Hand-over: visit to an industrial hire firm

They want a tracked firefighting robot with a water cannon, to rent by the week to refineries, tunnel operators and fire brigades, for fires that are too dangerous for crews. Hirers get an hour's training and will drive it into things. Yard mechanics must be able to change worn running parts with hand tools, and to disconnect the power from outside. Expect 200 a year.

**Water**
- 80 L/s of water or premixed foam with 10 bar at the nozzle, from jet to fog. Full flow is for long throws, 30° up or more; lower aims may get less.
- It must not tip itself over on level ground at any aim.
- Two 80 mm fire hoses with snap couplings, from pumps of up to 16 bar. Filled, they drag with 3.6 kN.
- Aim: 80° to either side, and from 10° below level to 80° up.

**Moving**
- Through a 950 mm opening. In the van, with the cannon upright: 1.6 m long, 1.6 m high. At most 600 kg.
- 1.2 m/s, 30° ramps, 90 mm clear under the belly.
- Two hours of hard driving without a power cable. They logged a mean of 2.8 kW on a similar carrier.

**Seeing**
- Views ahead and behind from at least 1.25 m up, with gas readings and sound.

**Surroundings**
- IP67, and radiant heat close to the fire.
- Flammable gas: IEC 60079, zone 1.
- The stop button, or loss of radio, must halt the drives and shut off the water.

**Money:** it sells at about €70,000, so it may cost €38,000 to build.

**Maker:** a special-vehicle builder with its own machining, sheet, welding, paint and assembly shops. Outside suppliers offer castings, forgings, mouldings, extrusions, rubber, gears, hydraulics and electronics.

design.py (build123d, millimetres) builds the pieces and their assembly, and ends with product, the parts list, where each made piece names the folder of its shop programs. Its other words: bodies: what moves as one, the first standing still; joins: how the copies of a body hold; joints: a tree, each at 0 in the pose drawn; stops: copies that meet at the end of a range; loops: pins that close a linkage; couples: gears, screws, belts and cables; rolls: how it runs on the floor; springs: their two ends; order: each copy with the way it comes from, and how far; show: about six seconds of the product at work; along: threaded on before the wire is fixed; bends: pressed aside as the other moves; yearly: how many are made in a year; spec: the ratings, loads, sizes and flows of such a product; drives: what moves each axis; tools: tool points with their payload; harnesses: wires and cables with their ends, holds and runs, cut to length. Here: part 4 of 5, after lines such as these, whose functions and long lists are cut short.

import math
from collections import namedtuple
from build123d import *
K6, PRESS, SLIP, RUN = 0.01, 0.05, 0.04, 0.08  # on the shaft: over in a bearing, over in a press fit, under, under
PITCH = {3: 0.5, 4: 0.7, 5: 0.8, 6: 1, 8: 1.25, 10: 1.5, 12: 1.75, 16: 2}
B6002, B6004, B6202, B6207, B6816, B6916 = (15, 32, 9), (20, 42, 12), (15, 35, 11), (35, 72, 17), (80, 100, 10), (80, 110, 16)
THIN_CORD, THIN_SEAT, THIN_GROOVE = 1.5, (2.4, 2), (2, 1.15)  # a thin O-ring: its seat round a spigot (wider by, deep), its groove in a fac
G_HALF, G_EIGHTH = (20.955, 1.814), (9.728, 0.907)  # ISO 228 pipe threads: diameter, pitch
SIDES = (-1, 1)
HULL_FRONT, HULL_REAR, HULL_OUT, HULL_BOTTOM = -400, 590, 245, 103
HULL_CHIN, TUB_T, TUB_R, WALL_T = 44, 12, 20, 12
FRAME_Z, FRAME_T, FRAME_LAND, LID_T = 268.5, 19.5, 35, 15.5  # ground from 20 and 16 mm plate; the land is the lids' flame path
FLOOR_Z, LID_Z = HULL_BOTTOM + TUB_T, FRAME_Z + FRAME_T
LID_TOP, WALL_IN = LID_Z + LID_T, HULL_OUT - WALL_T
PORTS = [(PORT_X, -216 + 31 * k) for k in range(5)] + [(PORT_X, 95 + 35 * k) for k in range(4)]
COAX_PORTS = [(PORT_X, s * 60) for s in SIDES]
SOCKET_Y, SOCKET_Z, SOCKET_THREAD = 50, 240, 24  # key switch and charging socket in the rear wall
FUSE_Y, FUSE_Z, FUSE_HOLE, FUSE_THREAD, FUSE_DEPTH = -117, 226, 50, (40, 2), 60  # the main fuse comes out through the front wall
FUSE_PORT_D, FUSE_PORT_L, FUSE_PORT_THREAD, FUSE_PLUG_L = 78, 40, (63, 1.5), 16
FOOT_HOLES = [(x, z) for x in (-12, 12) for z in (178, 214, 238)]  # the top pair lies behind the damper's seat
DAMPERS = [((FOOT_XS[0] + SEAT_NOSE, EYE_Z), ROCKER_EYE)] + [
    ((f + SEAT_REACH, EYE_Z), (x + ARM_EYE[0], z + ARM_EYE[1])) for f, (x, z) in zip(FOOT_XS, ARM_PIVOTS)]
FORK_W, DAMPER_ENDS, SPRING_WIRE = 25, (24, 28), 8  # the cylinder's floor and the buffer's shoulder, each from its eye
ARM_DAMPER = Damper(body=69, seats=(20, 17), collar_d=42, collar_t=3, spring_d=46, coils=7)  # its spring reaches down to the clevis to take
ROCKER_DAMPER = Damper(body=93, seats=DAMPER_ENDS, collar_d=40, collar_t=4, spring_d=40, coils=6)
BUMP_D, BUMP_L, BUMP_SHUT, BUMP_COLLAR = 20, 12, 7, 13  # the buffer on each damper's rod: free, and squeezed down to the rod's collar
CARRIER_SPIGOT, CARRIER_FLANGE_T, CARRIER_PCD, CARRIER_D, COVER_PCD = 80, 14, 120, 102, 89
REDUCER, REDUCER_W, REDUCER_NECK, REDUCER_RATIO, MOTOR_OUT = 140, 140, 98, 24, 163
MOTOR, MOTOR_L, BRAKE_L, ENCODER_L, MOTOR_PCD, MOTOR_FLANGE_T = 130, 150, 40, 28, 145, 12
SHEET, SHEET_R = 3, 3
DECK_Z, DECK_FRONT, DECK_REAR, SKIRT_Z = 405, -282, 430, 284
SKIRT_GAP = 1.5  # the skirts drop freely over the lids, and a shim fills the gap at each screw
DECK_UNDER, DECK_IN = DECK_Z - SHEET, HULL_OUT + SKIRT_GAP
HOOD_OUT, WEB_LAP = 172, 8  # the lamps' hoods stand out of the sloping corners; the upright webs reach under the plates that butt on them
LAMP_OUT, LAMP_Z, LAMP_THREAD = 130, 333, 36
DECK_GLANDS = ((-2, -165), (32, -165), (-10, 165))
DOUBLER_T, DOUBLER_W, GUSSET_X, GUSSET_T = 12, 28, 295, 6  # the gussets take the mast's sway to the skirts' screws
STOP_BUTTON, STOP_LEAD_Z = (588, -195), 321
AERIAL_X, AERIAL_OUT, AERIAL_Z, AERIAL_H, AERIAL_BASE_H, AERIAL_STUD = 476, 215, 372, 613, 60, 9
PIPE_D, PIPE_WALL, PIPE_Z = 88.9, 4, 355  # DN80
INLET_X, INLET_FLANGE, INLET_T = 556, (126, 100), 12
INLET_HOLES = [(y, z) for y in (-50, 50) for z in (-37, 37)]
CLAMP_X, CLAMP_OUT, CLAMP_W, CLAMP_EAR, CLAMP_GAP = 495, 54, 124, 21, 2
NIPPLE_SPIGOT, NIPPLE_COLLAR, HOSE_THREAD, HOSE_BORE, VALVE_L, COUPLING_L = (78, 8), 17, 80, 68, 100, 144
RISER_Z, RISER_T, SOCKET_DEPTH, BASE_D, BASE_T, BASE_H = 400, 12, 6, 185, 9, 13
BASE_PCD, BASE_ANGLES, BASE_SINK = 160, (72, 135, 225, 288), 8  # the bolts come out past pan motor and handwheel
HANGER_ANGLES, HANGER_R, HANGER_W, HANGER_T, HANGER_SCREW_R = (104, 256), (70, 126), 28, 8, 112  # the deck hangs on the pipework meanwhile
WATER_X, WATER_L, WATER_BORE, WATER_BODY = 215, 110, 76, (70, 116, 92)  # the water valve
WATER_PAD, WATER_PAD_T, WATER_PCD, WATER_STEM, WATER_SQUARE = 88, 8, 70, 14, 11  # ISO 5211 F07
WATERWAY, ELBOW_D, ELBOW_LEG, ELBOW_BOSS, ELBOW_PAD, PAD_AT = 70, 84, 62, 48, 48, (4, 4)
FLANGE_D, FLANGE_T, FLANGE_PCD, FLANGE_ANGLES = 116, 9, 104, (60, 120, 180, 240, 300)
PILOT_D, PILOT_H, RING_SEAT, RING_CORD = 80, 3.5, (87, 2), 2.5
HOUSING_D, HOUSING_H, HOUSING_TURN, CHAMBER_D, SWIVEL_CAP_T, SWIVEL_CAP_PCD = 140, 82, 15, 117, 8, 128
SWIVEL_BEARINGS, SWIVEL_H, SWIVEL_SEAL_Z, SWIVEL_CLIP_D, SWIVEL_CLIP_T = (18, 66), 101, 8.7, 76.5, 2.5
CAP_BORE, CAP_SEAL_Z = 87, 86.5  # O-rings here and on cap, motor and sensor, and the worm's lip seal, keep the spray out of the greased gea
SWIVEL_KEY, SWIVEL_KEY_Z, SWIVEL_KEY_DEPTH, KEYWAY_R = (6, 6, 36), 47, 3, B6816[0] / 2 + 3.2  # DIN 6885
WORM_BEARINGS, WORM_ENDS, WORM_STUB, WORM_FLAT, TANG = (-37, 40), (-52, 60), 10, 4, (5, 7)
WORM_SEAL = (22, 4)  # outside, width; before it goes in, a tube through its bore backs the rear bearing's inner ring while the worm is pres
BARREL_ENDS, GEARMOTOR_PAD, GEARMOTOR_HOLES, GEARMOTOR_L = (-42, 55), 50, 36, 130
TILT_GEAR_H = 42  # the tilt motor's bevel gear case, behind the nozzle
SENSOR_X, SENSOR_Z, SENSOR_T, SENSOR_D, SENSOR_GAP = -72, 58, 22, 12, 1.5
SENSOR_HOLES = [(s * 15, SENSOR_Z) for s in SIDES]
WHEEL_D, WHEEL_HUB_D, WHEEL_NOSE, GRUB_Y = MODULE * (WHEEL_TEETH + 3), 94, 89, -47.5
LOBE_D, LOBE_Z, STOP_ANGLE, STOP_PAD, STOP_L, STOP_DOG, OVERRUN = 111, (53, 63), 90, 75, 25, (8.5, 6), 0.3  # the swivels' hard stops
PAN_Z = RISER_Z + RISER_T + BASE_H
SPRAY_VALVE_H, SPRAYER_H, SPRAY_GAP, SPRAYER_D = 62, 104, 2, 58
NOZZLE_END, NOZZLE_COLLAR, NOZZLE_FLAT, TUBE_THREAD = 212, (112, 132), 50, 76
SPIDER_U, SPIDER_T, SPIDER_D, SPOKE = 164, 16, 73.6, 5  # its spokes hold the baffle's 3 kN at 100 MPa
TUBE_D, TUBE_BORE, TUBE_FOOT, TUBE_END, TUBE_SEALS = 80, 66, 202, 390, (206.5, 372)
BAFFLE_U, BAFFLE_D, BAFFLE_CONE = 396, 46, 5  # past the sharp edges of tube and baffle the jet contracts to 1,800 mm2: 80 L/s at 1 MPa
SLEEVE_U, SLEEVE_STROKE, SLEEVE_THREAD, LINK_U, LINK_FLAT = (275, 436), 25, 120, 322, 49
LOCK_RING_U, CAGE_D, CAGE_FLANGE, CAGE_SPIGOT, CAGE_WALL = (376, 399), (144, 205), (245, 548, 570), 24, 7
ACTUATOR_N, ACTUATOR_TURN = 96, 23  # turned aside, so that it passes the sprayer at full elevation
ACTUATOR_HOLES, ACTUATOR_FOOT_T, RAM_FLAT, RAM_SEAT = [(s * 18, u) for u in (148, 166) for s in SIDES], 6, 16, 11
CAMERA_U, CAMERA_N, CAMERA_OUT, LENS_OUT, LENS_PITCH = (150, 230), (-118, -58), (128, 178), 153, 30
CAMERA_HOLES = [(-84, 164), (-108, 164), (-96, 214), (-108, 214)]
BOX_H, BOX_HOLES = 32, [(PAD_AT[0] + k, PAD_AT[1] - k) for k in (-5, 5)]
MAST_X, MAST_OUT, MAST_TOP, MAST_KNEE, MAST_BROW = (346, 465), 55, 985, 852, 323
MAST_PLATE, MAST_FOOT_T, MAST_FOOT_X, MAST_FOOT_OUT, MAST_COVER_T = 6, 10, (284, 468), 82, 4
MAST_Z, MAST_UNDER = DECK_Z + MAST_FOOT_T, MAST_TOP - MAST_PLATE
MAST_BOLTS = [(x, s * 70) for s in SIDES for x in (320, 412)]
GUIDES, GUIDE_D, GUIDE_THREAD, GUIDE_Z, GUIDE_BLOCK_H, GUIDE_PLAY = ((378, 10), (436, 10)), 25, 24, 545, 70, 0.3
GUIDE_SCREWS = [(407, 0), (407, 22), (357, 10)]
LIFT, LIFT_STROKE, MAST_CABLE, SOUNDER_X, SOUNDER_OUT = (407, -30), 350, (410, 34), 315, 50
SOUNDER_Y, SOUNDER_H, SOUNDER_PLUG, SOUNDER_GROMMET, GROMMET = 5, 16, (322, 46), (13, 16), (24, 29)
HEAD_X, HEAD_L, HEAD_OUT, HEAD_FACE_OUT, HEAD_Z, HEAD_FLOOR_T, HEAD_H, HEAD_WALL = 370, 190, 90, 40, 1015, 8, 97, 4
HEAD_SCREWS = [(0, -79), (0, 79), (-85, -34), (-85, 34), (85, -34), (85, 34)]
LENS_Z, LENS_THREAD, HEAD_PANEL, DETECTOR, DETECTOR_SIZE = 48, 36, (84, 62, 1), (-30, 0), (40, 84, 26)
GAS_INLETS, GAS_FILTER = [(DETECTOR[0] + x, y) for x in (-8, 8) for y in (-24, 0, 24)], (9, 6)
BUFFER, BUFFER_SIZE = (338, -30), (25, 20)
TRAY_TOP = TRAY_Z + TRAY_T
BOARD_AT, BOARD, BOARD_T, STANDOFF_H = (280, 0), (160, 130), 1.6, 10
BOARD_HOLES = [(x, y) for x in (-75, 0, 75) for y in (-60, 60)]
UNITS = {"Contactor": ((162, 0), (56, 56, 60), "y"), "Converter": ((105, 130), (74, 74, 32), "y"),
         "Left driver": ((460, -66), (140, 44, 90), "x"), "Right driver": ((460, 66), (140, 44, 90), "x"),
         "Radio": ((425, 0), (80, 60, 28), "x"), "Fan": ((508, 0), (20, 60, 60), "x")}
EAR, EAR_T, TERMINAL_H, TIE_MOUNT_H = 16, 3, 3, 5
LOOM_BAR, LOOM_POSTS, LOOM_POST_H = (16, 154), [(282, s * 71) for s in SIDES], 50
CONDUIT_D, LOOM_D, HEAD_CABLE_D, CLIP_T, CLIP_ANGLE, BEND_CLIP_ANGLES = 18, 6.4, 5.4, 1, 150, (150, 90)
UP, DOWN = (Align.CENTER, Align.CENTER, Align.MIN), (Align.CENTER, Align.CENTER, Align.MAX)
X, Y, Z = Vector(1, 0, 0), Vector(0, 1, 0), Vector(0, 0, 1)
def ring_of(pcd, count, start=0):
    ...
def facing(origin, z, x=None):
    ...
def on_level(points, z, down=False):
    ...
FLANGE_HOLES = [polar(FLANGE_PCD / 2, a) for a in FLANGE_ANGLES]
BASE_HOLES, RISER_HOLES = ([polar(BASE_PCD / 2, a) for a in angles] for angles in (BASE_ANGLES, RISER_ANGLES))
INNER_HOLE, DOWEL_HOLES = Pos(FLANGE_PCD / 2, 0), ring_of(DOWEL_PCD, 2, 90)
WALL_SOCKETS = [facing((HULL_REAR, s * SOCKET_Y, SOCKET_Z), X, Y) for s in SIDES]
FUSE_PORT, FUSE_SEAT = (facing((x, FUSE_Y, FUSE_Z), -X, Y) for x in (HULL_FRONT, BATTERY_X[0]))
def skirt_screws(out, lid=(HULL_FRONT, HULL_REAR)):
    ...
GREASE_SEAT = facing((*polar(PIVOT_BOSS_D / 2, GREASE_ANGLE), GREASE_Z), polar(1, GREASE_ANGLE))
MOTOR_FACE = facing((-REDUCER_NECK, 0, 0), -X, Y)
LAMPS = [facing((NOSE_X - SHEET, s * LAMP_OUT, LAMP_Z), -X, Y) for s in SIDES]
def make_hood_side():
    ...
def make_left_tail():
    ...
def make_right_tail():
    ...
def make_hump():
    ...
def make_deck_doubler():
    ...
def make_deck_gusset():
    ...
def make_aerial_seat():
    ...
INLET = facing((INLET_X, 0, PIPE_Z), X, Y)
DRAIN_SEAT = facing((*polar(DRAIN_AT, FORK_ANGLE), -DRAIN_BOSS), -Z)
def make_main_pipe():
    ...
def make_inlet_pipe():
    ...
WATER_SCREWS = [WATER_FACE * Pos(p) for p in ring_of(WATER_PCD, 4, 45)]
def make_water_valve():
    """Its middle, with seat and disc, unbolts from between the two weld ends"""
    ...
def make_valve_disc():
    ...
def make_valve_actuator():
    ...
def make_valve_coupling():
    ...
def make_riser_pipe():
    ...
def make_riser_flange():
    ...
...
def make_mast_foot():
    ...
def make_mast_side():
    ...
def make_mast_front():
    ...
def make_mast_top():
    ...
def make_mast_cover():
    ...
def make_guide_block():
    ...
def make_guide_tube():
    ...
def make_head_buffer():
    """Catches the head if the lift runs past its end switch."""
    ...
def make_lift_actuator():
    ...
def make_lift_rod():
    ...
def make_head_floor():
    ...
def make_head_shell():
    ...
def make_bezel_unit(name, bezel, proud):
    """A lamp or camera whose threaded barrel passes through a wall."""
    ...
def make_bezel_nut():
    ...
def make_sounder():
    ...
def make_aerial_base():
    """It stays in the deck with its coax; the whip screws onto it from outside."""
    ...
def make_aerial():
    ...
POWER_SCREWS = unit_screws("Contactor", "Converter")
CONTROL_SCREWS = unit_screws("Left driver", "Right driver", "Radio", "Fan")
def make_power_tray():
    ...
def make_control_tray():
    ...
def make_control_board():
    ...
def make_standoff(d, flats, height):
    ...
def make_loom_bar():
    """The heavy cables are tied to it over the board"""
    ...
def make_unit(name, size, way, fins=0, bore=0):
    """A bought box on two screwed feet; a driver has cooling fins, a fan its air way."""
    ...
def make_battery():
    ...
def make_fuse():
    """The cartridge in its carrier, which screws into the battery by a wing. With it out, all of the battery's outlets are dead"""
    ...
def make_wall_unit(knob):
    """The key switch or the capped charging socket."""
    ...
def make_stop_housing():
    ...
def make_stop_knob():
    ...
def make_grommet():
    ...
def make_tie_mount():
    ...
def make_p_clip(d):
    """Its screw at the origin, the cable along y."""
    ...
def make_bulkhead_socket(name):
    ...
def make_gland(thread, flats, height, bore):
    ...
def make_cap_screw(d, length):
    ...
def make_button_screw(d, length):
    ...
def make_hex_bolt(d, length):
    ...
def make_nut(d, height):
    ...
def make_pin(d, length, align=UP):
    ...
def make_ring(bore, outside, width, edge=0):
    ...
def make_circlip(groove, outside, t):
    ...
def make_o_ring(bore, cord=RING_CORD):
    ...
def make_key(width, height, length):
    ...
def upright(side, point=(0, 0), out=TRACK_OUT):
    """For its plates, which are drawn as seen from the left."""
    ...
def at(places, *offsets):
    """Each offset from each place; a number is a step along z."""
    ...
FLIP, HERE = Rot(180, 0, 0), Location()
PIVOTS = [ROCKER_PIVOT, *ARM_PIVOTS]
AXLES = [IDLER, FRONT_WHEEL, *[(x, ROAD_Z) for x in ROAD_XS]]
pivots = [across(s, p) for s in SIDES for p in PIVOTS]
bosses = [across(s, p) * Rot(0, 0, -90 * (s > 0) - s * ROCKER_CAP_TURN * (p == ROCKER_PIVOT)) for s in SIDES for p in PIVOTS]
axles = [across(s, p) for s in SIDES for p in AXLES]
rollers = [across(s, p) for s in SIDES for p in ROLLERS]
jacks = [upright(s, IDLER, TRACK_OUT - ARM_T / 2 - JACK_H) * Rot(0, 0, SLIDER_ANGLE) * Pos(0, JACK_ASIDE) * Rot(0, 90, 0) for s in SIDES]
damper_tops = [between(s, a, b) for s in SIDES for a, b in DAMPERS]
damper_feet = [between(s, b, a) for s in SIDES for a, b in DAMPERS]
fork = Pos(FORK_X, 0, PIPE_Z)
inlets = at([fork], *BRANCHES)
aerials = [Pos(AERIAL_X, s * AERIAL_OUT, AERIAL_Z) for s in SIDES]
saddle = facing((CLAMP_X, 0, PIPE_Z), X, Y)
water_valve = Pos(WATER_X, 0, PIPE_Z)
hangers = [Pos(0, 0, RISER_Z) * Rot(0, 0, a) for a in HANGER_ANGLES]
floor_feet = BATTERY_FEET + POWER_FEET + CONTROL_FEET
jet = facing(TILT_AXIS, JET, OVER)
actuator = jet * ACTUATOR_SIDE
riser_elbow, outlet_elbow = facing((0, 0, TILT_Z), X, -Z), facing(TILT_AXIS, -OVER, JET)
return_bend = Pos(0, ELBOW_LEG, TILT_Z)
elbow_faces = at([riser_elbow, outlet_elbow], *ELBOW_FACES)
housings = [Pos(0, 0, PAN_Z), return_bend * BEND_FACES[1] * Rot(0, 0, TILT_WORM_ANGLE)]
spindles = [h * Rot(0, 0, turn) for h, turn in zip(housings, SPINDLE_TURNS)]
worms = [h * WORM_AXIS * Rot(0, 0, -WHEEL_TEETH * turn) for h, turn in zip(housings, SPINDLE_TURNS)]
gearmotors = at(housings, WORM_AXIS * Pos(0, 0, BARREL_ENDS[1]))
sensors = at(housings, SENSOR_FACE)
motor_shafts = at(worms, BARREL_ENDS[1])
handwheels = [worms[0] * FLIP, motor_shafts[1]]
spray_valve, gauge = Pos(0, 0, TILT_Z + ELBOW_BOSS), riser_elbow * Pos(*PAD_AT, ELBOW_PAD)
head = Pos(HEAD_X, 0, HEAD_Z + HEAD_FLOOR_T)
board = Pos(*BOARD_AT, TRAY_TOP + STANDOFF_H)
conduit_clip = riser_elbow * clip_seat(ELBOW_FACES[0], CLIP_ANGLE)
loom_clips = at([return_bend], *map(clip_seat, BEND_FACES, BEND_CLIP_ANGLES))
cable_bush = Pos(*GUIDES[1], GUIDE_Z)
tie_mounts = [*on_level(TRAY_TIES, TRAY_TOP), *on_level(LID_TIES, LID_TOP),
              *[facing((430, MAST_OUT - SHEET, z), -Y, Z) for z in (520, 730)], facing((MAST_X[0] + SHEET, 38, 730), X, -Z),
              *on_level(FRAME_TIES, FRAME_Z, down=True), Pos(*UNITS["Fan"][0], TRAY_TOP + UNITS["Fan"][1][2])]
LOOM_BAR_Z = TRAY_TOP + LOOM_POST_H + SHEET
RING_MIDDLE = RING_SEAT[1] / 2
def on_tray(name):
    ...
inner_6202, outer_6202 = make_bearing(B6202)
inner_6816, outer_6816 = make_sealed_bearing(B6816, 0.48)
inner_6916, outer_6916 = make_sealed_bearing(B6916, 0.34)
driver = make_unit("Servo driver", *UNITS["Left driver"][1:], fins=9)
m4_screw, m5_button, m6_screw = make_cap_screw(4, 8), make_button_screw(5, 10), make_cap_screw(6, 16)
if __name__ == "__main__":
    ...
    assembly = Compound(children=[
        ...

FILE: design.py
        *[upright(s, out=HOOD_OUT + SHEET / 2) for s in SIDES] * make_hood_side(),  # Hood side
        HERE * make_left_tail(),  # Left tail-1
        HERE * make_right_tail(),  # Right tail-1
        HERE * make_hump(),  # Hump-1
        *[Pos(0, y, DECK_UNDER) for _, y in MAST_BOLTS[::2]] * make_deck_doubler(),  # Deck doubler
        *[facing((GUSSET_X, 0, 0), X * s, Y * s) for s in SIDES] * make_deck_gusset(),  # Deck gusset
        *aerials * make_aerial_seat(),  # Aerial seat
        *aerials * make_aerial_base(),  # Aerial base
        *aerials * make_aerial(),  # Aerial
        *skirt_screws(HULL_OUT) * make_ring(5.3, 15, SKIRT_GAP),  # Skirt shim
        *skirt_screws(DECK_IN + SHEET) * make_button_screw(5, 12),  # Skirt screw
        *LAMPS * make_bezel_unit("Headlamp", 52, 9),  # Headlamp
        *(at(LAMPS, Pos(0, 0, -SHEET) * FLIP) + at(at([head], *LENSES), Pos(0, 0, -HEAD_WALL) * FLIP)) * make_bezel_nut(),  # Bezel nut
        *on_level(DECK_GLANDS, DECK_Z) * make_gland(25, 28, 22, CONDUIT_D + 0.1),  # Deck gland
        *on_level(DECK_GLANDS, DECK_UNDER, down=True) * make_ring(25, 31, 4),  # Gland nut
        Pos(*STOP_BUTTON, LID_TOP) * make_stop_housing(),  # Stop housing-1
        Pos(*STOP_BUTTON, LID_TOP) * make_stop_knob(),  # Stop knob-1

        facing((0, 0, PIPE_Z), X, Z) * make_main_pipe(),  # Main pipe-1
        facing((WATER_X + WATER_L / 2, 0, PIPE_Z), X, Z) * make_inlet_pipe(),  # Inlet pipe-1
        water_valve * make_water_valve(),  # Water valve-1
        water_valve * make_valve_disc(),  # Valve disc-1
        water_valve * make_valve_actuator(),  # Valve actuator-1
        water_valve * make_valve_coupling(),  # Valve coupling-1
        *at(at([water_valve], *WATER_SCREWS), WATER_PAD_T) * make_hex_bolt(8, 16),  # Valve bolt
        Pos(0, 0, PIPE_Z) * make_riser_pipe(),  # Riser pipe-1
        Pos(0, 0, RISER_Z + RISER_T) * make_riser_flange(),  # Riser flange-1
        *hangers * make_deck_hanger(),  # Deck hanger
        *at(hangers, Pos(HANGER_SCREW_R, 0)) * make_ring(8.4, 24, DECK_UNDER - RISER_Z),  # Hanger washer
        *at(hangers, Pos(HANGER_SCREW_R, 0, DECK_Z - RISER_Z)) * make_button_screw(8, 16),  # Hanger screw
        INLET * make_inlet_flange(),  # Inlet flange-1
        *on_level(BASE_HOLES, RISER_Z) * make_monitor_post(),  # Monitor post
        saddle * make_pipe_saddle(),  # Pipe saddle-1
        saddle * make_pipe_clamp(),  # Pipe clamp-1
        *at([saddle], *clamp_screws(CLAMP_EAR)) * make_cap_screw(6, 30),  # Clamp screw
        fork * make_collector(),  # Collector-1
        *at([INLET], *on_level(INLET_HOLES, -INLET_T, down=True)) * make_cap_screw(10, 25),  # Collector screw
        fork * DRAIN_SEAT * make_drain_valve(),  # Drain valve-1
        *inlets * make_inlet_nipple(),  # Inlet nipple
        *at(inlets, NIPPLE_COLLAR) * make_check_valve(),  # Check valve
        *at(inlets, NIPPLE_COLLAR + VALVE_L) * make_hose_coupling(),  # Hose coupling
        *(at([INLET, Pos(0, 0, PAN_Z - BASE_H), *housings], RING_MIDDLE) + at(elbow_faces, -RING_MIDDLE)) * make_o_ring(PILOT_D),  # Flange O-ring

        Pos(0, 0, PAN_Z - BASE_H) * make_base_flange(),  # Base flange-1
        *on_level(BASE_HOLES, PAN_Z - BASE_H + BASE_T) * make_cap_screw(12, 40),  # Base bolt
        *on_level(ring_of(FLANGE_PCD, 6, HOUSING_TURN), PAN_Z - BASE_H + BASE_SINK, down=True) * m6_screw,  # Base screw
        *on_level(RISER_HOLES, RISER_Z, down=True) * make_cap_screw(6, 20),  # Riser screw
        *housings * make_swivel_housing(),  # Swivel housing
        *housings * make_seal_liner(),  # Seal liner
        *housings * make_swivel_cap(),  # Swivel cap
        *at(housings, *on_level(ring_of(SWIVEL_CAP_PCD, 8, 22.5), HOUSING_H + SWIVEL_CAP_T)) * make_cap_screw(5, 16),  # Swivel cap screw
        *at(housings, CAP_SEAL_Z) * make_o_ring(CAP_BORE - 4),  # Cap O-ring
        *at(worms, BARREL_ENDS[0]) * make_ring(WORM_STUB, WORM_SEAL[0] + 0.2, WORM_SEAL[1]),  # Worm seal
        *at(housings, HOUSING_H - THIN_SEAT[1] / 2) * make_o_ring(CHAMBER_D, THIN_CORD),  # Chamber O-ring
        *at(gearmotors, -THIN_SEAT[1] / 2) * make_o_ring(B6202[1], THIN_CORD),  # Motor O-ring
        *at(sensors, Pos(0, SENSOR_Z, -THIN_SEAT[1] / 2)) * make_o_ring(SENSOR_D, THIN_CORD),  # Sensor O-ring
        *spindles * make_spindle(),  # Spindle
        *at(housings, SWIVEL_BEARINGS[0]) * inner_6816,  # Swivel bearing inner
        *at(housings, SWIVEL_BEARINGS[0]) * outer_6816,  # Swivel bearing outer
        *at(housings, SWIVEL_BEARINGS[1]) * inner_6916,  # Cap bearing inner
        *at(housings, SWIVEL_BEARINGS[1]) * outer_6916,  # Cap bearing outer
        *at(spindles, SWIVEL_BEARINGS[0] - SWIVEL_CLIP_T) * make_circlip(SWIVEL_CLIP_D, 88, SWIVEL_CLIP_T),  # Spindle circlip
        *(at(housings, SWIVEL_SEAL_Z) + at([jet], *TUBE_SEALS)) * make_o_ring(PILOT_D - 4),  # Running O-ring
        *spindles * make_worm_wheel(),  # Worm wheel
        *at(spindles, Pos(B6816[0] / 2 - SWIVEL_KEY_DEPTH, 0, SWIVEL_KEY_Z)) * make_key(*SWIVEL_KEY),  # Wheel key
        spindles[0] * make_pan_stop(),  # Pan stop-1
        spindles[1] * make_tilt_stop(),  # Tilt stop-1
        *at(housings, STOP_SEAT) * make_stop_screw(),  # Stop screw
        *worms * make_worm(),  # Worm
        *at(worms, *WORM_BEARINGS) * inner_6202,  # Worm bearing inner
        *at(worms, *WORM_BEARINGS) * outer_6202,  # Worm bearing outer
        gearmotors[0] * make_gearmotor(),  # Gear motor-1
        motor_shafts[0] * make_gearmotor_shaft(),  # Gear motor shaft-1
        *at(gearmotors[:1], *on_level(GEARMOTOR_SCREWS, 8)) * make_cap_screw(4, 16),  # Gear motor screw
        gearmotors[1] * make_tilt_motor(),  # Tilt motor-1
        motor_shafts[1] * make_tilt_motor_shaft(),  # Tilt motor shaft-1
        *at(gearmotors[1:], *on_level(GEARMOTOR_SCREWS, TILT_GEAR_H)) * make_cap_screw(4, 50),  # Tilt motor screw
        *sensors * make_home_sensor(),  # Home sensor
        *at(sensors, *on_level(SENSOR_HOLES, SENSOR_T)) * make_cap_screw(4, 30),  # Sensor screw
        *handwheels * make_handwheel(),  # Handwheel
        *at(handwheels, facing((WORM_FLAT + 6, 0, -GRUB_Y), X)) * make_pin(4, 6, DOWN),  # Handwheel screw
        riser_elbow * make_riser_elbow(),  # Riser elbow-1
        return_bend * make_return_bend(),  # Return bend-1
        outlet_elbow * make_outlet_elbow(),  # Outlet elbow-1
        *at(elbow_faces, *on_level(FLANGE_HOLES, -FLANGE_T, down=True)) * make_cap_screw(6, 18),  # Elbow screw
        *at([return_bend * BEND_FACES[1]], *on_level(FLANGE_HOLES, -FLANGE_T, down=True)) * make_cap_screw(6, 20),  # Bend screw
        return_bend * BEND_FACES[0] * INNER_HOLE * Pos(0, 0, -FLANGE_T) * FLIP * m6_screw,  # Inner screw-1
        *at(elbow_faces[1:2], *on_level(DOWEL_HOLES, -FLANGE_T)) * make_flange_dowel(),  # Flange dowel
        gauge * make_pressure_gauge(),  # Pressure gauge-1
        spray_valve * make_spray_valve(),  # Spray valve-1
        spray_valve * make_valve_coil(),  # Valve coil-1
        spray_valve * Pos(0, 0, SPRAY_VALVE_H) * make_sprayer_body(),  # Sprayer body-1
        spray_valve * Pos(0, 0, SPRAY_VALVE_H + SPRAYER_H) * make_sprayer_cap(),  # Sprayer cap-1
        spray_valve * Pos(0, 0, SPRAY_VALVE_H + SPRAYER_H + 13) * make_cap_screw(6, 25),  # Sprayer screw-1
        outlet_elbow * facing(-X * ELBOW_BOSS, -X) * make_drain_plug(),  # Drain plug-1
        outlet_elbow * Pos(0, 0, ELBOW_PAD) * make_terminal_box(),  # Terminal box-1
        *at([outlet_elbow], *on_level(BOX_HOLES, ELBOW_PAD + BOX_H)) * make_cap_screw(5, 40),  # Box screw

        jet * make_nozzle_body(),  # Nozzle body-1
        jet * make_nozzle_tube(),  # Nozzle tube-1
        jet * Pos(0, 0, SPIDER_U) * make_spider(),  # Spider-1
        jet * make_baffle_stem(),  # Baffle stem-1
        jet * Pos(0, 0, SPIDER_U) * FLIP * make_nut(12, 14.4),  # Stem nut-1
        jet * Pos(0, 0, BAFFLE_U) * make_baffle(),  # Baffle-1
        jet * make_pattern_sleeve(),  # Pattern sleeve-1
        actuator * make_sleeve_actuator(),  # Sleeve actuator-1
        *[actuator * facing((NOZZLE_FLAT + ACTUATOR_FOOT_T, y, u), X) for y, u in ACTUATOR_HOLES] * make_cap_screw(4, 12),  # Actuator screw
        actuator * Pos(ACTUATOR_N, 0, 0) * make_sleeve_ram(),  # Sleeve ram-1
        actuator * facing((LINK_FLAT, 0, LINK_U), X) * make_sleeve_link(),  # Sleeve link-1
        actuator * facing((ACTUATOR_N + RAM_SEAT, 0, LINK_U), X) * make_cap_screw(6, 65),  # Link screw-1
        jet * make_lock_ring(),  # Lock ring-1
        jet * make_foam_cage(),  # Foam cage-1
        jet * make_foam_barrel(),  # Foam barrel-1
        *at([jet], *FOAM_SCREWS) * make_button_screw(5, 8),  # Barrel screw
        jet * make_barrel_rim(),  # Barrel rim-1
        jet * make_camera_cheek(),  # Camera cheek-1
        jet * make_aiming_camera(),  # Aiming camera-1
        *at([jet], *CHEEK_SCREWS) * m5_button,  # Cheek screw

        Pos(0, 0, MAST_Z) * make_mast_foot(),  # Mast foot-1
        *on_level(MAST_BOLTS, MAST_Z) * make_button_screw(8, 25),  # Mast bolt
        Pos(*MAST_CABLE, MAST_Z) * make_grommet(),  # Mast grommet-1
        Pos(*SOUNDER_PLUG, DECK_UNDER - 1) * make_ring(SOUNDER_GROMMET[0], SOUNDER_GROMMET[1] + 0.4, MAST_FOOT_T + SHEET + 1),  # Sounder grommet-1
        *[upright(s, out=MAST_OUT - SHEET / 2) for s in SIDES] * make_mast_side(),  # Mast side
        HERE * make_mast_front(),  # Mast front-1
        Pos(0, 0, MAST_TOP) * make_mast_top(),  # Mast top-1
        HERE * make_mast_cover(),  # Mast cover-1
        *cover_screws(MAST_OUT) * make_button_screw(4, 8),  # Mast cover screw
        Pos(0, 0, MAST_UNDER) * make_guide_block(),  # Guide block-1
        *on_level(GUIDE_SCREWS, MAST_TOP) * make_button_screw(6, 20),  # Guide screw
        *on_level(GUIDES, HEAD_Z) * make_guide_tube(),  # Guide tube
        Pos(*GUIDES[0], GUIDE_Z) * make_pin(GUIDE_D - 8 + 0.6, 16),  # Tube plug-1
        Pos(*BUFFER, MAST_TOP) * make_head_buffer(),  # Head buffer-1
        Pos(*LIFT, MAST_Z) * make_lift_actuator(),  # Lift actuator-1
        Pos(*LIFT, HEAD_Z) * make_lift_rod(),  # Lift rod-1
        Pos(*LIFT, HEAD_Z + HEAD_FLOOR_T) * make_cap_screw(8, 20),  # Lift screw-1
        head * make_head_floor(),  # Head floor-1
        *at([head], *on_level(GAS_INLETS, -HEAD_FLOOR_T)) * make_pin(GAS_FILTER[0] + PRESS, GAS_FILTER[1]),  # Gas filter
        head * make_head_shell(),  # Head shell-1
        *at([head], *on_level(HEAD_SCREWS, -HEAD_FLOOR_T, down=True)) * make_button_screw(4, 16),  # Head screw
        *at([head], *LENSES) * make_bezel_unit("Head camera", 62, 13),  # Head camera
        head * Pos(DETECTOR) * make_unit("Gas detector", DETECTOR_SIZE, "y"),  # Gas detector-1
        *at([head], *on_level(DETECTOR_SCREWS, EAR_T)) * make_cap_screw(4, 10),  # Detector screw
        Pos(0, 0, MAST_Z) * make_sounder(),  # Sounder-1
        *on_level(SOUNDER_SCREWS, MAST_Z + SOUNDER_H - 7) * make_cap_screw(4, 16),  # Sounder screw

        HERE * make_battery(),  # Battery-1
        Pos(0, 0, TRAY_TOP) * make_power_tray(),  # Power tray-1
        Pos(0, 0, TRAY_TOP) * make_control_tray(),  # Control tray-1
        *on_level(floor_feet, TRAY_TOP) * m6_screw,  # Floor screw
        FUSE_SEAT * make_fuse(),  # Fuse-1
        on_tray("Contactor") * make_unit("Contactor", *UNITS["Contactor"][1:]),  # Contactor-1
        on_tray("Converter") * make_unit("Converter", *UNITS["Converter"][1:], fins=2),  # Converter-1
        *[on_tray("Left driver"), on_tray("Right driver")] * driver,  # Servo driver
        on_tray("Radio") * make_unit("Radio", *UNITS["Radio"][1:]),  # Radio-1
        on_tray("Fan") * make_unit("Fan", *UNITS["Fan"][1:], bore=56),  # Fan-1
        *on_level(POWER_SCREWS + CONTROL_SCREWS, TRAY_TOP + EAR_T) * m4_screw,  # Unit screw
        *at([board], *on_level(BOARD_HOLES, -STANDOFF_H)) * make_standoff(3, 5.5, STANDOFF_H),  # Standoff
        *on_level(LOOM_POSTS, TRAY_TOP) * make_standoff(5, 8, LOOM_POST_H),  # Loom post
        Pos(0, 0, LOOM_BAR_Z) * make_loom_bar(),  # Loom bar-1
        *on_level(LOOM_POSTS, LOOM_BAR_Z) * m5_button,  # Bar screw
        board * make_control_board(),  # Control board-1
        *at([board], *on_level(BOARD_HOLES, BOARD_T)) * make_cap_screw(3, 6),  # Board screw
        *on_level(PORTS, LID_Z) * make_bulkhead_socket("Hull socket"),  # Hull socket
        *on_level(COAX_PORTS, LID_Z) * make_bulkhead_socket("Coax socket"),  # Coax socket
        *tie_mounts * make_tie_mount(),  # Tie mount
        conduit_clip * make_p_clip(CONDUIT_D),  # Conduit clip-1
        *loom_clips * make_p_clip(LOOM_D),  # Loom clip
        *at([conduit_clip, *loom_clips], CLIP_T) * make_button_screw(5, 8),  # Clip screw
        cable_bush * make_ring(HEAD_CABLE_D + 0.1, GUIDE_D - 8 + 0.6, 16),  # Cable bush-1
        WALL_SOCKETS[0] * make_wall_unit(20),  # Key switch-1
        WALL_SOCKETS[1] * make_wall_unit(30),  # Charging socket-1
    ])


# ================================================================ the product: pieces
S235, S355, DC01, C45, STAINLESS = "mild steel S235", "structural steel S355", "steel DC01", "steel C45", "stainless steel 304"
ALLOY, SHEET_ALLOY, CAST_ALLOY, BRONZE, POM = "aluminium 6061-T6", "aluminium 5052-H32", "aluminium A356", "phosphor bronze", "acetal (POM)"
RED, BLACK, GREY, ANODISED, ZINC = "#b3161b paint", "#1b1b1d paint", "#85827b paint", "black anodised", "zinc steel"


def made(material, finish, *names):
    return {name: {"folder": name.lower().replace(" ", "_"), "material": material, "finish": finish} for name in names}


def standard(size, *names):
    return {name: {"bought": size, "finish": "stainless steel", "material": STAINLESS} for name in names}


def bought(name, finish, material, grams, **more):
    return {"bought": name, "finish": finish, "material": material, "grams": grams, **more}


def thread(male, size, places, length):
    """Threads that run down the z of each place."""
    d, pitch = size if isinstance(size, tuple) else (size, PITCH[size])
    places = [p if isinstance(p, Location) else Pos(0, 0, p) for p in places]
    return [{"male": male, "d": d, "pitch": pitch, "from": p.position, "to": (p * Pos(0, 0, -length)).position} for p in places]


SERVO = "brushless servo motor 48 V 3 kW 3000 rpm, 130 frame, with 24 V spring brake 16 N m and 2500-line encoder"
GEARBOX = "right-angle bevel planetary reducer 24:1, 450 N m, hollow output 32"

# As drawn, the arms' springs are set to 540, 620 and 700 N from front to rear, and the rockers' to 700 N.
DAMPER = "coil-over oil damper 138 mm, 34 mm stroke, chrome-silicon spring 109 N/mm, adjustable preload, bump buffer, clevis ends"
FRONT_DAMPER = "coil-over oil damper 144 mm, 16 mm stroke, chrome-silicon spring 212 N/mm, adjustable preload, bump buffer, clevis ends"
GEARMOTOR = "sealed planetary gear motor 24 V 40 W with Hall encoder, 33:1"
TILT_MOTOR = "sealed bevel planetary gear motor 24 V 40 W with Hall encoder and through shaft, 48:1"
WATER_VALVE = "three-piece butterfly valve DN80, 16 bar, weld ends, EPDM seat, ISO 5211 F07"
VALVE_DRIVE = "flameproof quarter-turn actuator 24 V 20 W, 30 N m, RS-485 positioner, spring return in 3 s on loss of power or signal"
SLEEVE_DRIVE = "linear actuator 24 V 500 N, 25 mm stroke, self-locking, with end switches and position sensor"
LIFT_DRIVE = "inline linear actuator 24 V 500 N, 350 mm stroke, self-locking, with end switches"
VALVE, STOP = "solenoid valve G1/2 24 V 8 W, 16 bar", "flameproof emergency stop switch, normally closed, 24 V 3 A"
FINE_25, FINE_24, FINE_36, HOSE = (25, 1.5), (SOCKET_THREAD, 1.5), (LAMP_THREAD, 1.5), (HOSE_THREAD, 2)

pieces = {
    **made(S355, GREY, "Hull tub", "Hull side", "Floor rib", "Hull frame", "Battery lid", "Motor lid"),
    **made(S235, GREY, "Side rail", "Weld boss", "Tow eye", "Fuse port", "Monitor post", "Pipe saddle"),
    **made(S355, BLACK, "Stub axle", "Rocker", "Idler slider", "Jack lug", "Swing arm", "Pivot boss", "Wheel boss", "Roller pin",
           "Seat foot", "Seat beam", "Double seat", "Single seat"),
    **made(S235, BLACK, "Pivot cap", "Wheel cap", "Roller cap", "Roller post",
           "End washer", "Hub cap", "Bearing carrier", "Seal cover", "Idler disc", "Road disc", "Mast foot", "Mast top"),
    **made(C45, ZINC, "Wheel axle", "Drive shaft", "Pan stop", "Tilt stop"),
    **made("stainless steel 420", "stainless steel", "Worm", "Seal sleeve"),
    **made("stainless steel 316", "stainless steel", "Seal liner"),
    **made(C45, BLACK, "Sprocket hub"),
    **made("wear steel 450 HB", BLACK, "Sprocket"),
    **made(BRONZE, "bronze", "Pivot bush"),
    **made(POM, "black plastic", "Top roller", "Guide block"),
    **made("rubber EPDM", "black rubber", "Barrel rim"),
    **made(DC01, RED, "Deck", "Nose", "Nose corner", "Nose web", "Hood top", "Hood side", "Left tail", "Right tail", "Hump"),
    **made(S235, RED, "Deck doubler", "Deck gusset", "Aerial seat"),
    **made(DC01, BLACK, "Mast side", "Mast front", "Mast cover", "Camera cheek"),
    **made(STAINLESS, "stainless steel", "Main pipe", "Inlet pipe", "Riser pipe", "Riser flange", "Inlet flange", "Deck hanger", "Pipe clamp",
           "Spindle", "Spider", "Baffle stem", "Foam barrel"),
    **made(CAST_ALLOY, RED, "Collector", "Swivel housing", "Riser elbow", "Return bend", "Outlet elbow"),
    **made(CAST_ALLOY, BLACK, "Foam cage", "Head shell"),
    **made(ALLOY, RED, "Inlet nipple", "Swivel cap", "Lock ring"),
    **made(ALLOY, ANODISED, "Base flange", "Handwheel", "Sprayer body", "Sprayer cap", "Nozzle body", "Baffle", "Pattern sleeve", "Sleeve link", "Guide tube", "Head floor"),
    **made(ALLOY, "aluminium", "Nozzle tube"),
    **made(SHEET_ALLOY, "aluminium", "Power tray", "Control tray", "Loom bar"),
    **made("FR4", "green", "Control board"),
    **standard("ISO4762 M3x6", "Board screw"),
    **standard("ISO4762 M4x8", "Unit screw"),
    **standard("ISO4762 M4x10", "Detector screw"),
    **standard("ISO4762 M4x12", "Actuator screw"),
    **standard("ISO4762 M4x16", "Gear motor screw", "Sounder screw"),
    **standard("ISO4762 M4x30", "Sensor screw"),
    **standard("ISO4762 M4x50", "Tilt motor screw"),
    **standard("ISO4762 M5x12", "Seal cover screw"),
    **standard("ISO4762 M5x16", "Swivel cap screw"),
    **standard("ISO4762 M5x40", "Box screw"),
    **standard("ISO4762 M6x16", "Base screw", "Floor screw", "Inner screw"),
    **standard("ISO4762 M6x18", "Elbow screw"),
    **standard("ISO4762 M6x20", "Bend screw", "Riser screw"),
    **standard("ISO4762 M6x25", "Sprayer screw"),
    **standard("ISO4762 M6x65", "Link screw"),
    **standard("ISO4762 M6x30", "Clamp screw"),
    **standard("ISO4762 M8x16", "Sprocket screw"),
    **standard("ISO4762 M8x20", "Lift screw"),
    **standard("ISO4762 M8x25", "Post screw", "Motor screw"),
    **standard("ISO4762 M10x25", "Collector screw"),
    **standard("ISO4762 M10x40", "Carrier screw"),
    **standard("ISO4762 M12x40", "Base bolt"),
    **standard("ISO7380 M4x8", "Mast cover screw"),
    **standard("ISO7380 M4x12", "Roller cap screw"),
    **standard("ISO7380 M4x16", "Head screw"),
    **standard("ISO7380 M5x10", "Pivot cap screw", "Wheel cap screw", "Cheek screw", "Bar screw"),
    **standard("ISO7380 M5x8", "Clip screw", "Barrel screw"),
    **standard("ISO7380 M5x12", "Skirt screw"),
    **standard("ISO7380 M6x20", "Guide screw"),
    **standard("ISO7380 M8x16", "Hanger screw"),
    **standard("ISO7380 M8x25", "Mast bolt"),
    "Lid screw": {"bought": "ISO4762 M8x25", "finish": ZINC},  # class 12.9, zinc flake
    "Foot screw": {"bought": "ISO4762 M10x30", "finish": ZINC},  # class 10.9, zinc flake
    "Damper bolt": bought("shoulder screw ISO 7379 8 x 25", "stainless steel", STAINLESS, 17, threads=thread(True, 6, [-FORK_W], 11)),
    "End bolt": {"bought": "ISO4017 M10x20", "finish": "blackened steel", "material": STAINLESS},
    "Hub bolt": {"bought": "ISO4017 M10x25", "finish": "blackened steel", "material": STAINLESS},
    **standard("ISO4017 M6x60", "Post bolt"),
    **standard("ISO4026 M4x6", "Handwheel screw"),
    **standard("ISO7040 M6", "Damper nut", "Post nut"),
    **standard("ISO7040 M12", "Stem nut"),
    **standard("ISO4017 M10x20", "Slider bolt"),
    **standard("ISO4017 M8x16", "Valve bolt"),
    **standard("ISO4026 M8x60", "Jack screw"),
    **standard("ISO4032 M8", "Jack nut"),
    "Axle nut": bought("self-locking all-metal nut DIN 980 M16 x 1.5", ZINC, "steel", 34, threads=thread(False, (16, 1.5), [16], 16)),
    "Roller circlip": bought("circlip DIN 471 15 x 1", "stainless steel", "stainless spring steel 301", 1, flexible=True),
    **{f"Worm bearing {ring}": {"bought": "BEARING 6202"} for ring in ("inner", "outer")},
    "Wheel bearing inner": bought("sealed ball bearing 6004-2RS C3", "steel", "steel", 30),
    "Wheel bearing outer": bought("sealed ball bearing 6004-2RS C3", "steel", "steel", 39),
    "Roller bearing inner": bought("sealed ball bearing 6002-2RS", "steel", "steel", 13),
    "Roller bearing outer": bought("sealed ball bearing 6002-2RS", "steel", "steel", 17),
    "Drive bearing inner": bought("sealed ball bearing 6207 C3", "steel", "steel", 100),
    "Drive bearing outer": bought("sealed ball bearing 6207 C3", "steel", "steel", 190),
    "Swivel bearing inner": bought("sealed stainless ball bearing 6816", "stainless steel", "stainless steel 420", 60),
    "Swivel bearing outer": bought("sealed stainless ball bearing 6816", "stainless steel", "stainless steel 420", 90),
    "Cap bearing inner": bought("sealed ball bearing 6916", "steel", "steel", 170),
    "Cap bearing outer": bought("sealed ball bearing 6916", "steel", "steel", 220),
    "Spindle circlip": bought("circlip DIN 471 80 x 2.5", "stainless steel", "stainless spring steel 301", 27, flexible=True),
    "Drive key": bought("parallel key DIN 6885 A 10 x 8 x 50", "steel", C45, 30),
    "Wheel key": bought("parallel key DIN 6885 A 6 x 6 x 36", "stainless steel", STAINLESS, 10),
    "Worm wheel": bought("throated worm wheel GB/T 10085, module 2, 54 teeth, for a worm of 28, finish-bored 80 with keyway", "bronze", BRONZE, 730),
    "Stop screw": bought("hexagon set screw with dog point DIN 561 M12 x 25", "stainless steel", STAINLESS, 35, threads=thread(True, 12, [0], STOP_L - STOP_DOG[1])),
    "Flange dowel": bought("half-length grooved pin ISO 8745 8 x 18", "stainless steel", STAINLESS, 7),
    "Flange O-ring": {"bought": "ORING 80x2.5", "material": "rubber EPDM"},
    "Running O-ring": {"bought": "ORING 76x2.5", "material": "rubber NBR"},
    "Cap O-ring": {"bought": "ORING 83x2.5", "material": "rubber NBR"},
    "Carrier O-ring": {"bought": "ORING 136x2.5", "material": "rubber NBR"},
    "Cover O-ring": {"bought": "ORING 72x2.5", "material": "rubber NBR"},
    "Pivot O-ring": {"bought": "ORING 40x2.5", "material": "rubber NBR"},
    "Hub O-ring": {"bought": "ORING 45x1.5", "material": "rubber NBR"},
    "Chamber O-ring": {"bought": "ORING 117x1.5", "material": "rubber NBR"},
    "Motor O-ring": {"bought": "ORING 35x1.5", "material": "rubber NBR"},
    "Sensor O-ring": {"bought": "ORING 12x1.5", "material": "rubber NBR"},
    **{name: bought("bonded sealing washer 10.7 x 16 x 1.5", "stainless steel", STAINLESS, 1) for name in ("Sealing washer", "Hub washer")},
    "Skirt shim": bought("shim washer 5.3 x 15 x 1.5", "stainless steel", STAINLESS, 2),
    "Hanger washer": bought("large washer ISO 7093 8.4 x 24 x 2", "stainless steel", STAINLESS, 6),
    "Grease nipple": bought("flush grease nipple DIN 3405 M6", "blackened steel", STAINLESS, 2, threads=thread(True, 6, [0], 6)),
    "Track": bought("rubber track 150 x 60 x 43, flame-retardant, with endless steel cord and forged steel cores", "black rubber", "rubber CR", 13000),
    "Battery lid seal": bought("O-ring 542 x 3.5", "black rubber", "rubber EPDM", 19),
    "Motor lid seal": bought("O-ring 529 x 3.5", "black rubber", "rubber EPDM", 19),
    "Worm seal": bought("rotary shaft lip seal 10 x 22 x 4, with dust lip", "black rubber", "rubber NBR", 3),
    "Shaft seal": bought("rotary shaft lip seal DIN 3760 AS 50 x 68 x 8, with dust lip and stainless spring", "black rubber", "rubber NBR", 25),
    "Damper body": bought(DAMPER, BLACK, "steel", 190),
    "Damper rod": bought(DAMPER, BLACK, "steel", 135),
    "Rocker damper body": bought(FRONT_DAMPER, BLACK, "steel", 240),
    "Rocker damper rod": bought(FRONT_DAMPER, BLACK, "steel", 110),
    "Rocker spring": bought(FRONT_DAMPER, BLACK, "spring steel", 240),
    "Arm spring": bought(DAMPER, BLACK, "spring steel", 330),
    "Arm buffer": bought(DAMPER, "black rubber", "TPU", 3),
    "Rocker buffer": bought(FRONT_DAMPER, "black rubber", "TPU", 3),
    "Reducer case": bought(GEARBOX, "dark grey paint", "steel", 13000, threads=[
        *thread(False, 8, at([MOTOR_FACE], *on_level(ring_of(MOTOR_PCD, 4, 45), 0)), 16),
        *thread(False, 10, on_level(ring_of(CARRIER_PCD, 6), REDUCER_W / 2), 20)]),
    "Reducer output": bought(GEARBOX, "steel", "steel", 2100),
    "Reducer input": bought(GEARBOX, "steel", "steel", 450),
    "Motor stator": bought(SERVO, BLACK, "steel", 8500),
    "Motor rotor": bought(SERVO, "steel", "steel", 3500),
    "Motor brake": bought(SERVO, "dark grey paint", "steel", 2300),
    "Motor encoder": bought(SERVO, "black plastic", "aluminium", 200),
    "Gear motor": bought(GEARMOTOR, BLACK, "steel", 950),
    "Gear motor shaft": bought(GEARMOTOR, "steel", "steel", 25),
    "Tilt motor": bought(TILT_MOTOR, BLACK, "steel", 1100),
    "Tilt motor shaft": bought(TILT_MOTOR, "stainless steel", STAINLESS, 42),
    "Water valve": bought(WATER_VALVE, "stainless steel", STAINLESS, 3600),
    "Valve disc": bought(WATER_VALVE, "stainless steel", STAINLESS, 350),
    "Valve actuator": bought(VALVE_DRIVE, "dark grey paint", "aluminium", 3200, threads=thread(False, 8, WATER_SCREWS, 12)),
    "Valve coupling": bought(VALVE_DRIVE, "stainless steel", STAINLESS, 80),
    "Home sensor": bought("inductive switch 5 V, range 4 mm, in a sealed housing", RED, "aluminium", 130),
    "Terminal box": bought("flameproof terminal box, 8 ways", RED, "aluminium", 300),
    "Pressure gauge": bought("pressure gauge 50 mm, 16 bar, G1/8, with a 5 V transmitter", "stainless steel", STAINLESS, 120, threads=thread(True, G_EIGHTH, [0], 8)),
    "Drain plug": bought("hexagon plug G1/2 with bonded seal", "stainless steel", STAINLESS, 55, threads=thread(True, G_HALF, [0], 12)),
    "Drain valve": bought("automatic drain valve G1/2, 16 bar, opens under 0.3 bar", "stainless steel", STAINLESS, 100, threads=thread(True, G_HALF, [0], 11)),
    "Spray valve": bought(VALVE, "stainless steel", STAINLESS, 420, threads=thread(True, G_HALF, [0], 12) + thread(False, G_HALF, [SPRAY_VALVE_H], 16)),
    "Valve coil": bought(VALVE, "black plastic", "PBT-GF30", 220),
    "Check valve": bought("swing check valve DN80, 16 bar, M80 x 2 with gasket", ANODISED, ALLOY, 950,
                          threads=thread(False, HOSE, [FLIP], 21) + thread(True, HOSE, [VALVE_L + 16], 16)),
    "Hose coupling": bought("fire hose snap coupling 80 mm, M80 x 2 with gasket", ANODISED, ALLOY, 650, threads=thread(False, HOSE, [FLIP], 17)),
    "Sleeve actuator": bought(SLEEVE_DRIVE, BLACK, "aluminium", 750),
    "Sleeve ram": bought(SLEEVE_DRIVE, BLACK, "aluminium", 200),
    "Aiming camera": bought("sealed day and thermal camera 24 V 5 W", BLACK, "aluminium", 650, threads=thread(False, 5, on_flat(CAMERA_HOLES, CAMERA_OUT[1]), 9)),
    "Lift actuator": bought(LIFT_DRIVE, "aluminium", "aluminium", 1700, threads=thread(True, 10, [0], MAST_FOOT_T)),
    "Lift rod": bought(LIFT_DRIVE, "chrome", STAINLESS, 350, threads=thread(False, 8, [0], 16)),
    "Head camera": bought("sealed bulkhead camera 24 V 2 W, M36", "stainless steel", STAINLESS, 220, threads=thread(True, FINE_36, [0], 20)),
    "Headlamp": bought("sealed LED lamp 24 V 6 W, M36", "chrome", "aluminium", 120, threads=thread(True, FINE_36, [0], 20)),
    "Bezel nut": bought("lock nut M36 x 1.5", "stainless steel", STAINLESS, 27, threads=thread(False, FINE_36, [6], 6)),
    "Gas detector": bought("six-gas detector, 24 V 3 W, RS-485, with microphone and line output", "dark grey plastic", "ABS", 220),
    "Sounder": bought("sealed alarm sounder 24 V 3 W", BLACK, "aluminium", 200),
    "Aerial base": bought("sealed aerial base, M10 bulkhead foot with SMA, M6 stud", "stainless steel", STAINLESS, 60,
                          threads=thread(True, 10, [0], 22) + thread(True, 6, [AERIAL_BASE_H + AERIAL_STUD], AERIAL_STUD)),
    "Aerial": bought("whip aerial 550 mm, M6", "dark grey paint", STAINLESS, 70, threads=thread(False, 6, [AERIAL_BASE_H + AERIAL_STUD + 1], AERIAL_STUD + 1)),
    "Deck gland": bought("conduit gland M25 x 1.5", "stainless steel", STAINLESS, 60, threads=thread(True, FINE_25, [0], 8)),
    "Gland nut": bought("lock nut M25 x 1.5", "stainless steel", STAINLESS, 7, threads=thread(False, FINE_25, [4], 4)),
    "Tie mount": bought("self-adhesive cable tie mount 19 x 19, heat stabilised", "black plastic", "PA6", 1),
    "Conduit clip": bought("P-clip 18 mm", "stainless steel", STAINLESS, 8),
    "Loom clip": bought("P-clip 6.4 mm", "stainless steel", STAINLESS, 4),
    "Mast grommet": bought("rubber sleeve grommet 29 x 24", "black rubber", "rubber EPDM", 5),
    "Sounder grommet": bought("rubber sleeve grommet 16 x 13", "black rubber", "rubber EPDM", 2),
    "Cable bush": bought("rubber cable bush 17 x 5", "black rubber", "rubber EPDM", 4),
    "Tube plug": bought("rubber blanking plug 17", "black rubber", "rubber EPDM", 4),
    "Head buffer": bought("rubber buffer 25 x 20, M6", "black rubber", "rubber EPDM", 18, threads=thread(True, 6, [0], MAST_PLATE)),
    "Gas filter": bought("press-in sintered flame arrester 9 x 6 with a watertight PTFE membrane", "stainless steel", "sintered stainless steel", 2),
    "Hull socket": bought("potted bulkhead socket for a coded M17 plug, with lead and seal", "stainless steel", STAINLESS, 55, threads=thread(True, (16, 1.5), [0], FRAME_T)),
    "Coax socket": bought("potted SMA bulkhead feed-through with seal", "stainless steel", STAINLESS, 55, threads=thread(True, (16, 1.5), [0], FRAME_T)),
    "Stop housing": bought(STOP, "stainless steel", STAINLESS, 160, threads=thread(True, 12, [0], 14)),
    "Stop knob": bought(STOP, "#b3161b plastic", "PA6", 30),
    "Battery": bought("lithium battery 48 V 120 Ah with management and protection board, thermistors, covered studs, lifting bars, main fuse holder and fused 10 A and charge outlets",
                      "#27496d paint", "steel", 58000, threads=thread(False, FUSE_THREAD, [FUSE_SEAT], 18)),
    "Fuse": bought("fuse 160 A 80 V, cartridge 27 x 60 in the battery's screw-in service carrier", "black plastic", "PBT-GF30 V0", 190, threads=thread(True, FUSE_THREAD, [0], 16)),
    "Fuse plug": bought("flameproof stopping plug M63 x 1.5 with seal", "stainless steel", STAINLESS, 620, threads=thread(True, FUSE_PORT_THREAD, [0], FUSE_PLUG_L)),
    "Contactor": bought("sealed DC contactor 200 A, coil 24 V 4 W", "black plastic", "PBT-GF30 V0", 430),
    "Converter": bought("DC converter 48 V to 24 V 15 A", "aluminium", "aluminium", 320),
    "Servo driver": bought("servo driver 48 V 75 A, 150 A peak, CAN, with brake output and a precharge input behind a diode", ANODISED, "aluminium", 1000),
    "Radio": bought("data, video and audio radio 24 V 8 W", "aluminium", "aluminium", 220),
    "Fan": bought("fan 24 V 2 W, 60 mm", "black plastic", "PBT-GF30", 60),
    "Standoff": bought("hexagon spacer M3 x 10, male and female", "brass", "brass C360", 2, threads=thread(True, 3, [0], 6) + thread(False, 3, [STANDOFF_H], 7)),
    "Loom post": bought("hexagon spacer M5 x 50, male and female", ZINC, "steel", 21, threads=thread(True, 5, [0], 6) + thread(False, 5, [LOOM_POST_H], 9)),
    "Key switch": bought("sealed key switch 60 V 10 A, M24", "stainless steel", STAINLESS, 90, threads=thread(True, FINE_24, [0], TUB_T + 2)),
    "Charging socket": bought("capped charging socket 60 V 20 A, M24", "stainless steel", STAINLESS, 110, threads=thread(True, FINE_24, [0], TUB_T + 2)),
}
pieces["Nozzle body"]["threads"] = thread(False, (TUBE_THREAD, 1.5), [NOZZLE_END], NOZZLE_END - SPIDER_U - SPIDER_T - 3)
pieces["Nozzle tube"]["threads"] = thread(True, (TUBE_THREAD, 1.5), [NOZZLE_END - 3], NOZZLE_END - SPIDER_U - SPIDER_T - 3)
pieces["Baffle stem"]["threads"] = thread(True, 12, [BAFFLE_U + 20], 16)
pieces["Inlet nipple"]["threads"] = thread(True, HOSE, [NIPPLE_COLLAR + 20], 16)
pieces["Sprayer body"]["threads"] = thread(True, G_HALF, [-4], 11)
pieces["Baffle"]["threads"] = thread(False, 12, [22], 22)
pieces["Fuse port"]["threads"] = thread(False, FUSE_PORT_THREAD, [FUSE_PORT_L], FUSE_PLUG_L)
pieces["Pattern sleeve"]["threads"] = thread(True, (SLEEVE_THREAD, 2), [420], 40)
pieces["Lock ring"]["threads"] = thread(False, (SLEEVE_THREAD, 2), [LOCK_RING_U[1]], LOCK_RING_U[1] - LOCK_RING_U[0])
pieces["Foam cage"]["threads"] = thread(False, (SLEEVE_THREAD, 2), [LOCK_RING_U[1] + 20], 20)
pieces["Guide tube"]["threads"] = thread(True, (GUIDE_THREAD, 1.5), [HEAD_FLOOR_T + 1], HEAD_FLOOR_T - 1.5)
pieces["Head floor"]["threads"] = thread(False, (GUIDE_THREAD, 1.5), [Pos(x - HEAD_X, y) for x, y in GUIDES], HEAD_FLOOR_T)

# ================================================================ the product: bodies, joints and order of assembly
# Threads without a lock nut are set with thread locker, pipe threads, stop screws, seal sleeves, pivot, wheel and roller caps and the head's rim and screws with sealant; neither is listed as a join
bodies = {"hull": ["Hull tub-1"]}
joins, joints, stops, bends, loops, couples, springs, drive_list, order = [], [], [], [], [], [], [], [], []


def one(name, k=0):
    return f"{name}-{k + 1}"


def some(name, count, batch=0):
    return [one(name, batch * count + k) for k in range(count)]


def rings(use, k):
    return [one(f"{use} bearing inner", k), one(f"{use} bearing outer", k)]


def put(copies, way=None, travel=60):
    step = {"put": [copies] if isinstance(copies, str) else copies}
    return step if way is None else {**step, "from": way, "travel": travel}


def slip_in(copies, place, points, lift):
    """Screws that come in from the side, and then go along the z of their place."""
    spots = [(place * Pos(p)).position - place.position for p in points]
    return [{"put": [copy], "path": [way_of(place) * -lift, spot * 0.6]} for copy, spot in zip(copies, spots)]


def group(name, *steps):
    return {"group": name, "steps": list(steps)}


def join(how, base, *copies):
    joins.extend([copy, base, how] for copy in copies)


def joint(name, kind, on, place, axis, copies, **more):
    bodies[name] = copies
    joints.append({"name": name, "type": kind, "on": on, "moves": name, "at": place.position, "axis": axis, **more})


def press_bearings(use, batch, shaft, seat):
    join("press", shaft, *some(f"{use} bearing inner", 2, batch))
    join("press", seat, *some(f"{use} bearing outer", 2, batch))


def way_of(place):
    return place.z_axis.direction


def bump_angle(pivot, damper, body):
    """How far an arm swings until its damper's buffer is fully squeezed."""
    a, b = (math.dist(pivot, eye) for eye in damper)
    drawn, shut = (math.acos((a * a + b * b - c * c) / (2 * a * b)) for c in (math.dist(*damper), body + BUMP_SHUT + DAMPER_ENDS[1]))
    return round(math.degrees(drawn - shut) - 0.05, 1)


def run_on_track(i, name, wheel):
    couples.append({"follows": name, "drive": f"{SIDE_NAMES[i]} sprocket", "between": [wheel, one("Sprocket", i)], "belt": one("Track", i)})


def wheel_station(i, k, arm):
    n, out = i * len(AXLES) + k, Y * SIDES[i]
    discs = some("Road disc", 2, n - i - 1) if k else some("Idler disc", 2, i)
    axle, nuts, caps = one("Wheel axle", n), some("Axle nut", 2, n), some("Wheel cap", 2, n)
    name = f"{SIDE_NAMES[i]} wheel {k}" if k else f"{SIDE_NAMES[i]} idler"
    joint(name, "hinge", arm, axles[n], -Y, [axle, *discs, *nuts, *caps, *some("Wheel bearing inner", 2, n), *some("Wheel cap screw", 8, n)])
    run_on_track(i, name, discs[1 - i])
    press_bearings("Wheel", n, axle, one("Wheel boss", n))
    steps = [put(rings("Wheel", 2 * n), out), put(axle, -out, 110), put(rings("Wheel", 2 * n + 1), -out)]
    for j, way in enumerate((out, -out)):
        steps += [put(discs[j], way), put(nuts[j], way), put(caps[j], way), put(some("Wheel cap screw", 4, 2 * n + j), way)]
    return steps


def tensioner(i, arm, rocker, hub):
    out, back = Y * SIDES[i], way_of(jacks[i])
    slider, lug, screw, nut, bolts = *(one(name, i) for name in ("Idler slider", "Jack lug", "Jack screw", "Jack nut")), some("Slider bolt", 2, i)
    bodies[arm] += [slider, lug, screw, nut, *bolts]
    join("weld", rocker, lug)
    join("weld", slider, hub)
    return [put(lug, -out), group(f"{arm} slider", put(slider), put(hub, out)), put(f"@{arm} slider", -out), put(bolts, -out), put(nut, back, 10), put(screw, back, 50)]


def suspension_unit(i, k):
    """An arm with its wheels, and its damper: the steps that fit each."""
    n, out, side = i * len(PIVOTS) + k, Y * SIDES[i], SIDE_NAMES[i]
    arm, plate, spring = (f"{side} arm {k}", one("Swing arm", n - i - 1), one("Arm spring", n - i - 1)) if k else (f"{side} rocker", one("Rocker", i), one("Rocker spring", i))
    stations = [k + 1] if k else [0, 1]
    boss, bushes, cap, screws = one("Pivot boss", n), some("Pivot bush", 2, n), one("Pivot cap", n), some("Pivot cap screw", 4, n)
    hubs = [one("Wheel boss", i * len(AXLES) + j) for j in stations]
    races = [race for j in stations for race in some("Wheel bearing outer", 2, i * len(AXLES) + j)]
    body, piston = (one(f"Damper {part}", n - i - 1) if k else one(f"Rocker damper {part}", i) for part in ("body", "rod"))
    bolts, nuts, nipple = some("Damper bolt", 2, n), some("Damper nut", 2, n), one("Grease nipple", n)
    buffer = one("Arm buffer", n - i - 1) if k else one("Rocker buffer", i)
    swing, stroke, bump = f"{side} damper {k + 1}", f"{side} damper rod {k + 1}", bump_angle(PIVOTS[k], DAMPERS[k], (ARM_DAMPER if k else ROCKER_DAMPER).body)
    # The range runs from the ride height; off the ground an arm or rocker droops 2 degrees more, to the stop inside its damper
    joint(arm, "hinge", "hull", pivots[n], -Y if k else Y, [plate, boss, cap, nipple, *bushes, *screws, *hubs, *races], range=[0, bump])
    joint(swing, "hinge", "hull", damper_tops[n], Y, [body, spring, bolts[0], nuts[0]])
    joint(stroke, "slide", swing, damper_feet[n], way_of(damper_feet[n]), [piston, buffer, bolts[1], nuts[1]])
    loops.append({"between": [stroke, arm], "at": damper_feet[n].position, "axis": Y})
    stops.append({"joint": arm, "at": bump, "between": [piston, body]})
    bends.append([buffer, body])
    upper, lower = (ARM_DAMPER if k else ROCKER_DAMPER).seats
    springs.append({"copy": spring, "from": [swing, at([damper_tops[n]], upper)[0].position], "to": [stroke, at([damper_feet[n]], lower)[0].position]})
    join("weld", plate, boss, hubs[-1])  # MAG fillets on both sides
    join("press", boss, *bushes)
    steps = [put(plate), put(boss, out), put(hubs[-1], out), *([] if k else tensioner(i, arm, plate, hubs[0])), put(bushes[0], out), put(bushes[1], -out)]
    steps += [put(nipple, way_of(bosses[n] * GREASE_SEAT), 12), *[step for j in stations for step in wheel_station(i, j, arm)]]
    aside = damper_tops[n].x_axis.direction * -1
    return ([group(arm, *steps), put(one("Pivot O-ring", n), out), put(f"@{arm}", out, 130),
             put(one("End washer", n), out), put(one("End bolt", n), out), put(cap, out), put(screws, out)],
            [{"put": [body, piston, spring, buffer], "path": [aside * (23 if k else -23), out * 60]}, put(bolts, out), put(nuts, -out, 15)])


def top_roller(n, out):
    post, pin, roller, cap, screws = one("Roller post", n), one("Roller pin", n), one("Top roller", n), one("Roller cap", n), some("Roller cap screw", 4, n)
    name = f"{SIDE_NAMES[n // 2]} roller {n % 2 + 1}"
    joint(name, "hinge", "hull", rollers[n], -Y, [roller, cap, *screws, *some("Roller bearing outer", 2, n)])
    run_on_track(n // 2, name, roller)
    join("weld", post, pin)
    join("snap", pin, one("Roller circlip", n))
    press_bearings("Roller", n, pin, roller)
    return [group(f"{name} spool", put(roller), put(rings("Roller", 2 * n), -out), put(rings("Roller", 2 * n + 1), out)),
            group(name, put(post), put(pin, out), put(one("Post bolt", n), -X, 70), put(one("Post nut", n), X, 20),
                  put(f"@{name} spool", out, 130), put(one("Roller circlip", n), out), put(cap, out), put(screws, out)),
            put(f"@{name}", out), put(some("Post screw", 2, n), out)]


def damper_bracket(n, out):
    foot, beam = one("Seat foot", n), one("Seat beam", n)
    seat = one("Single seat", n - n // 3 - 1) if n % 3 else one("Double seat", n // 3)
    join("weld", beam, foot, seat)  # MAG fillets all round, of 7 at the foot
    return [group(f"bracket {n + 1}", put(foot), put(beam, out), put(seat, out)), put(f"@bracket {n + 1}", out), put(some("Foot screw", len(FOOT_HOLES), n), out)]
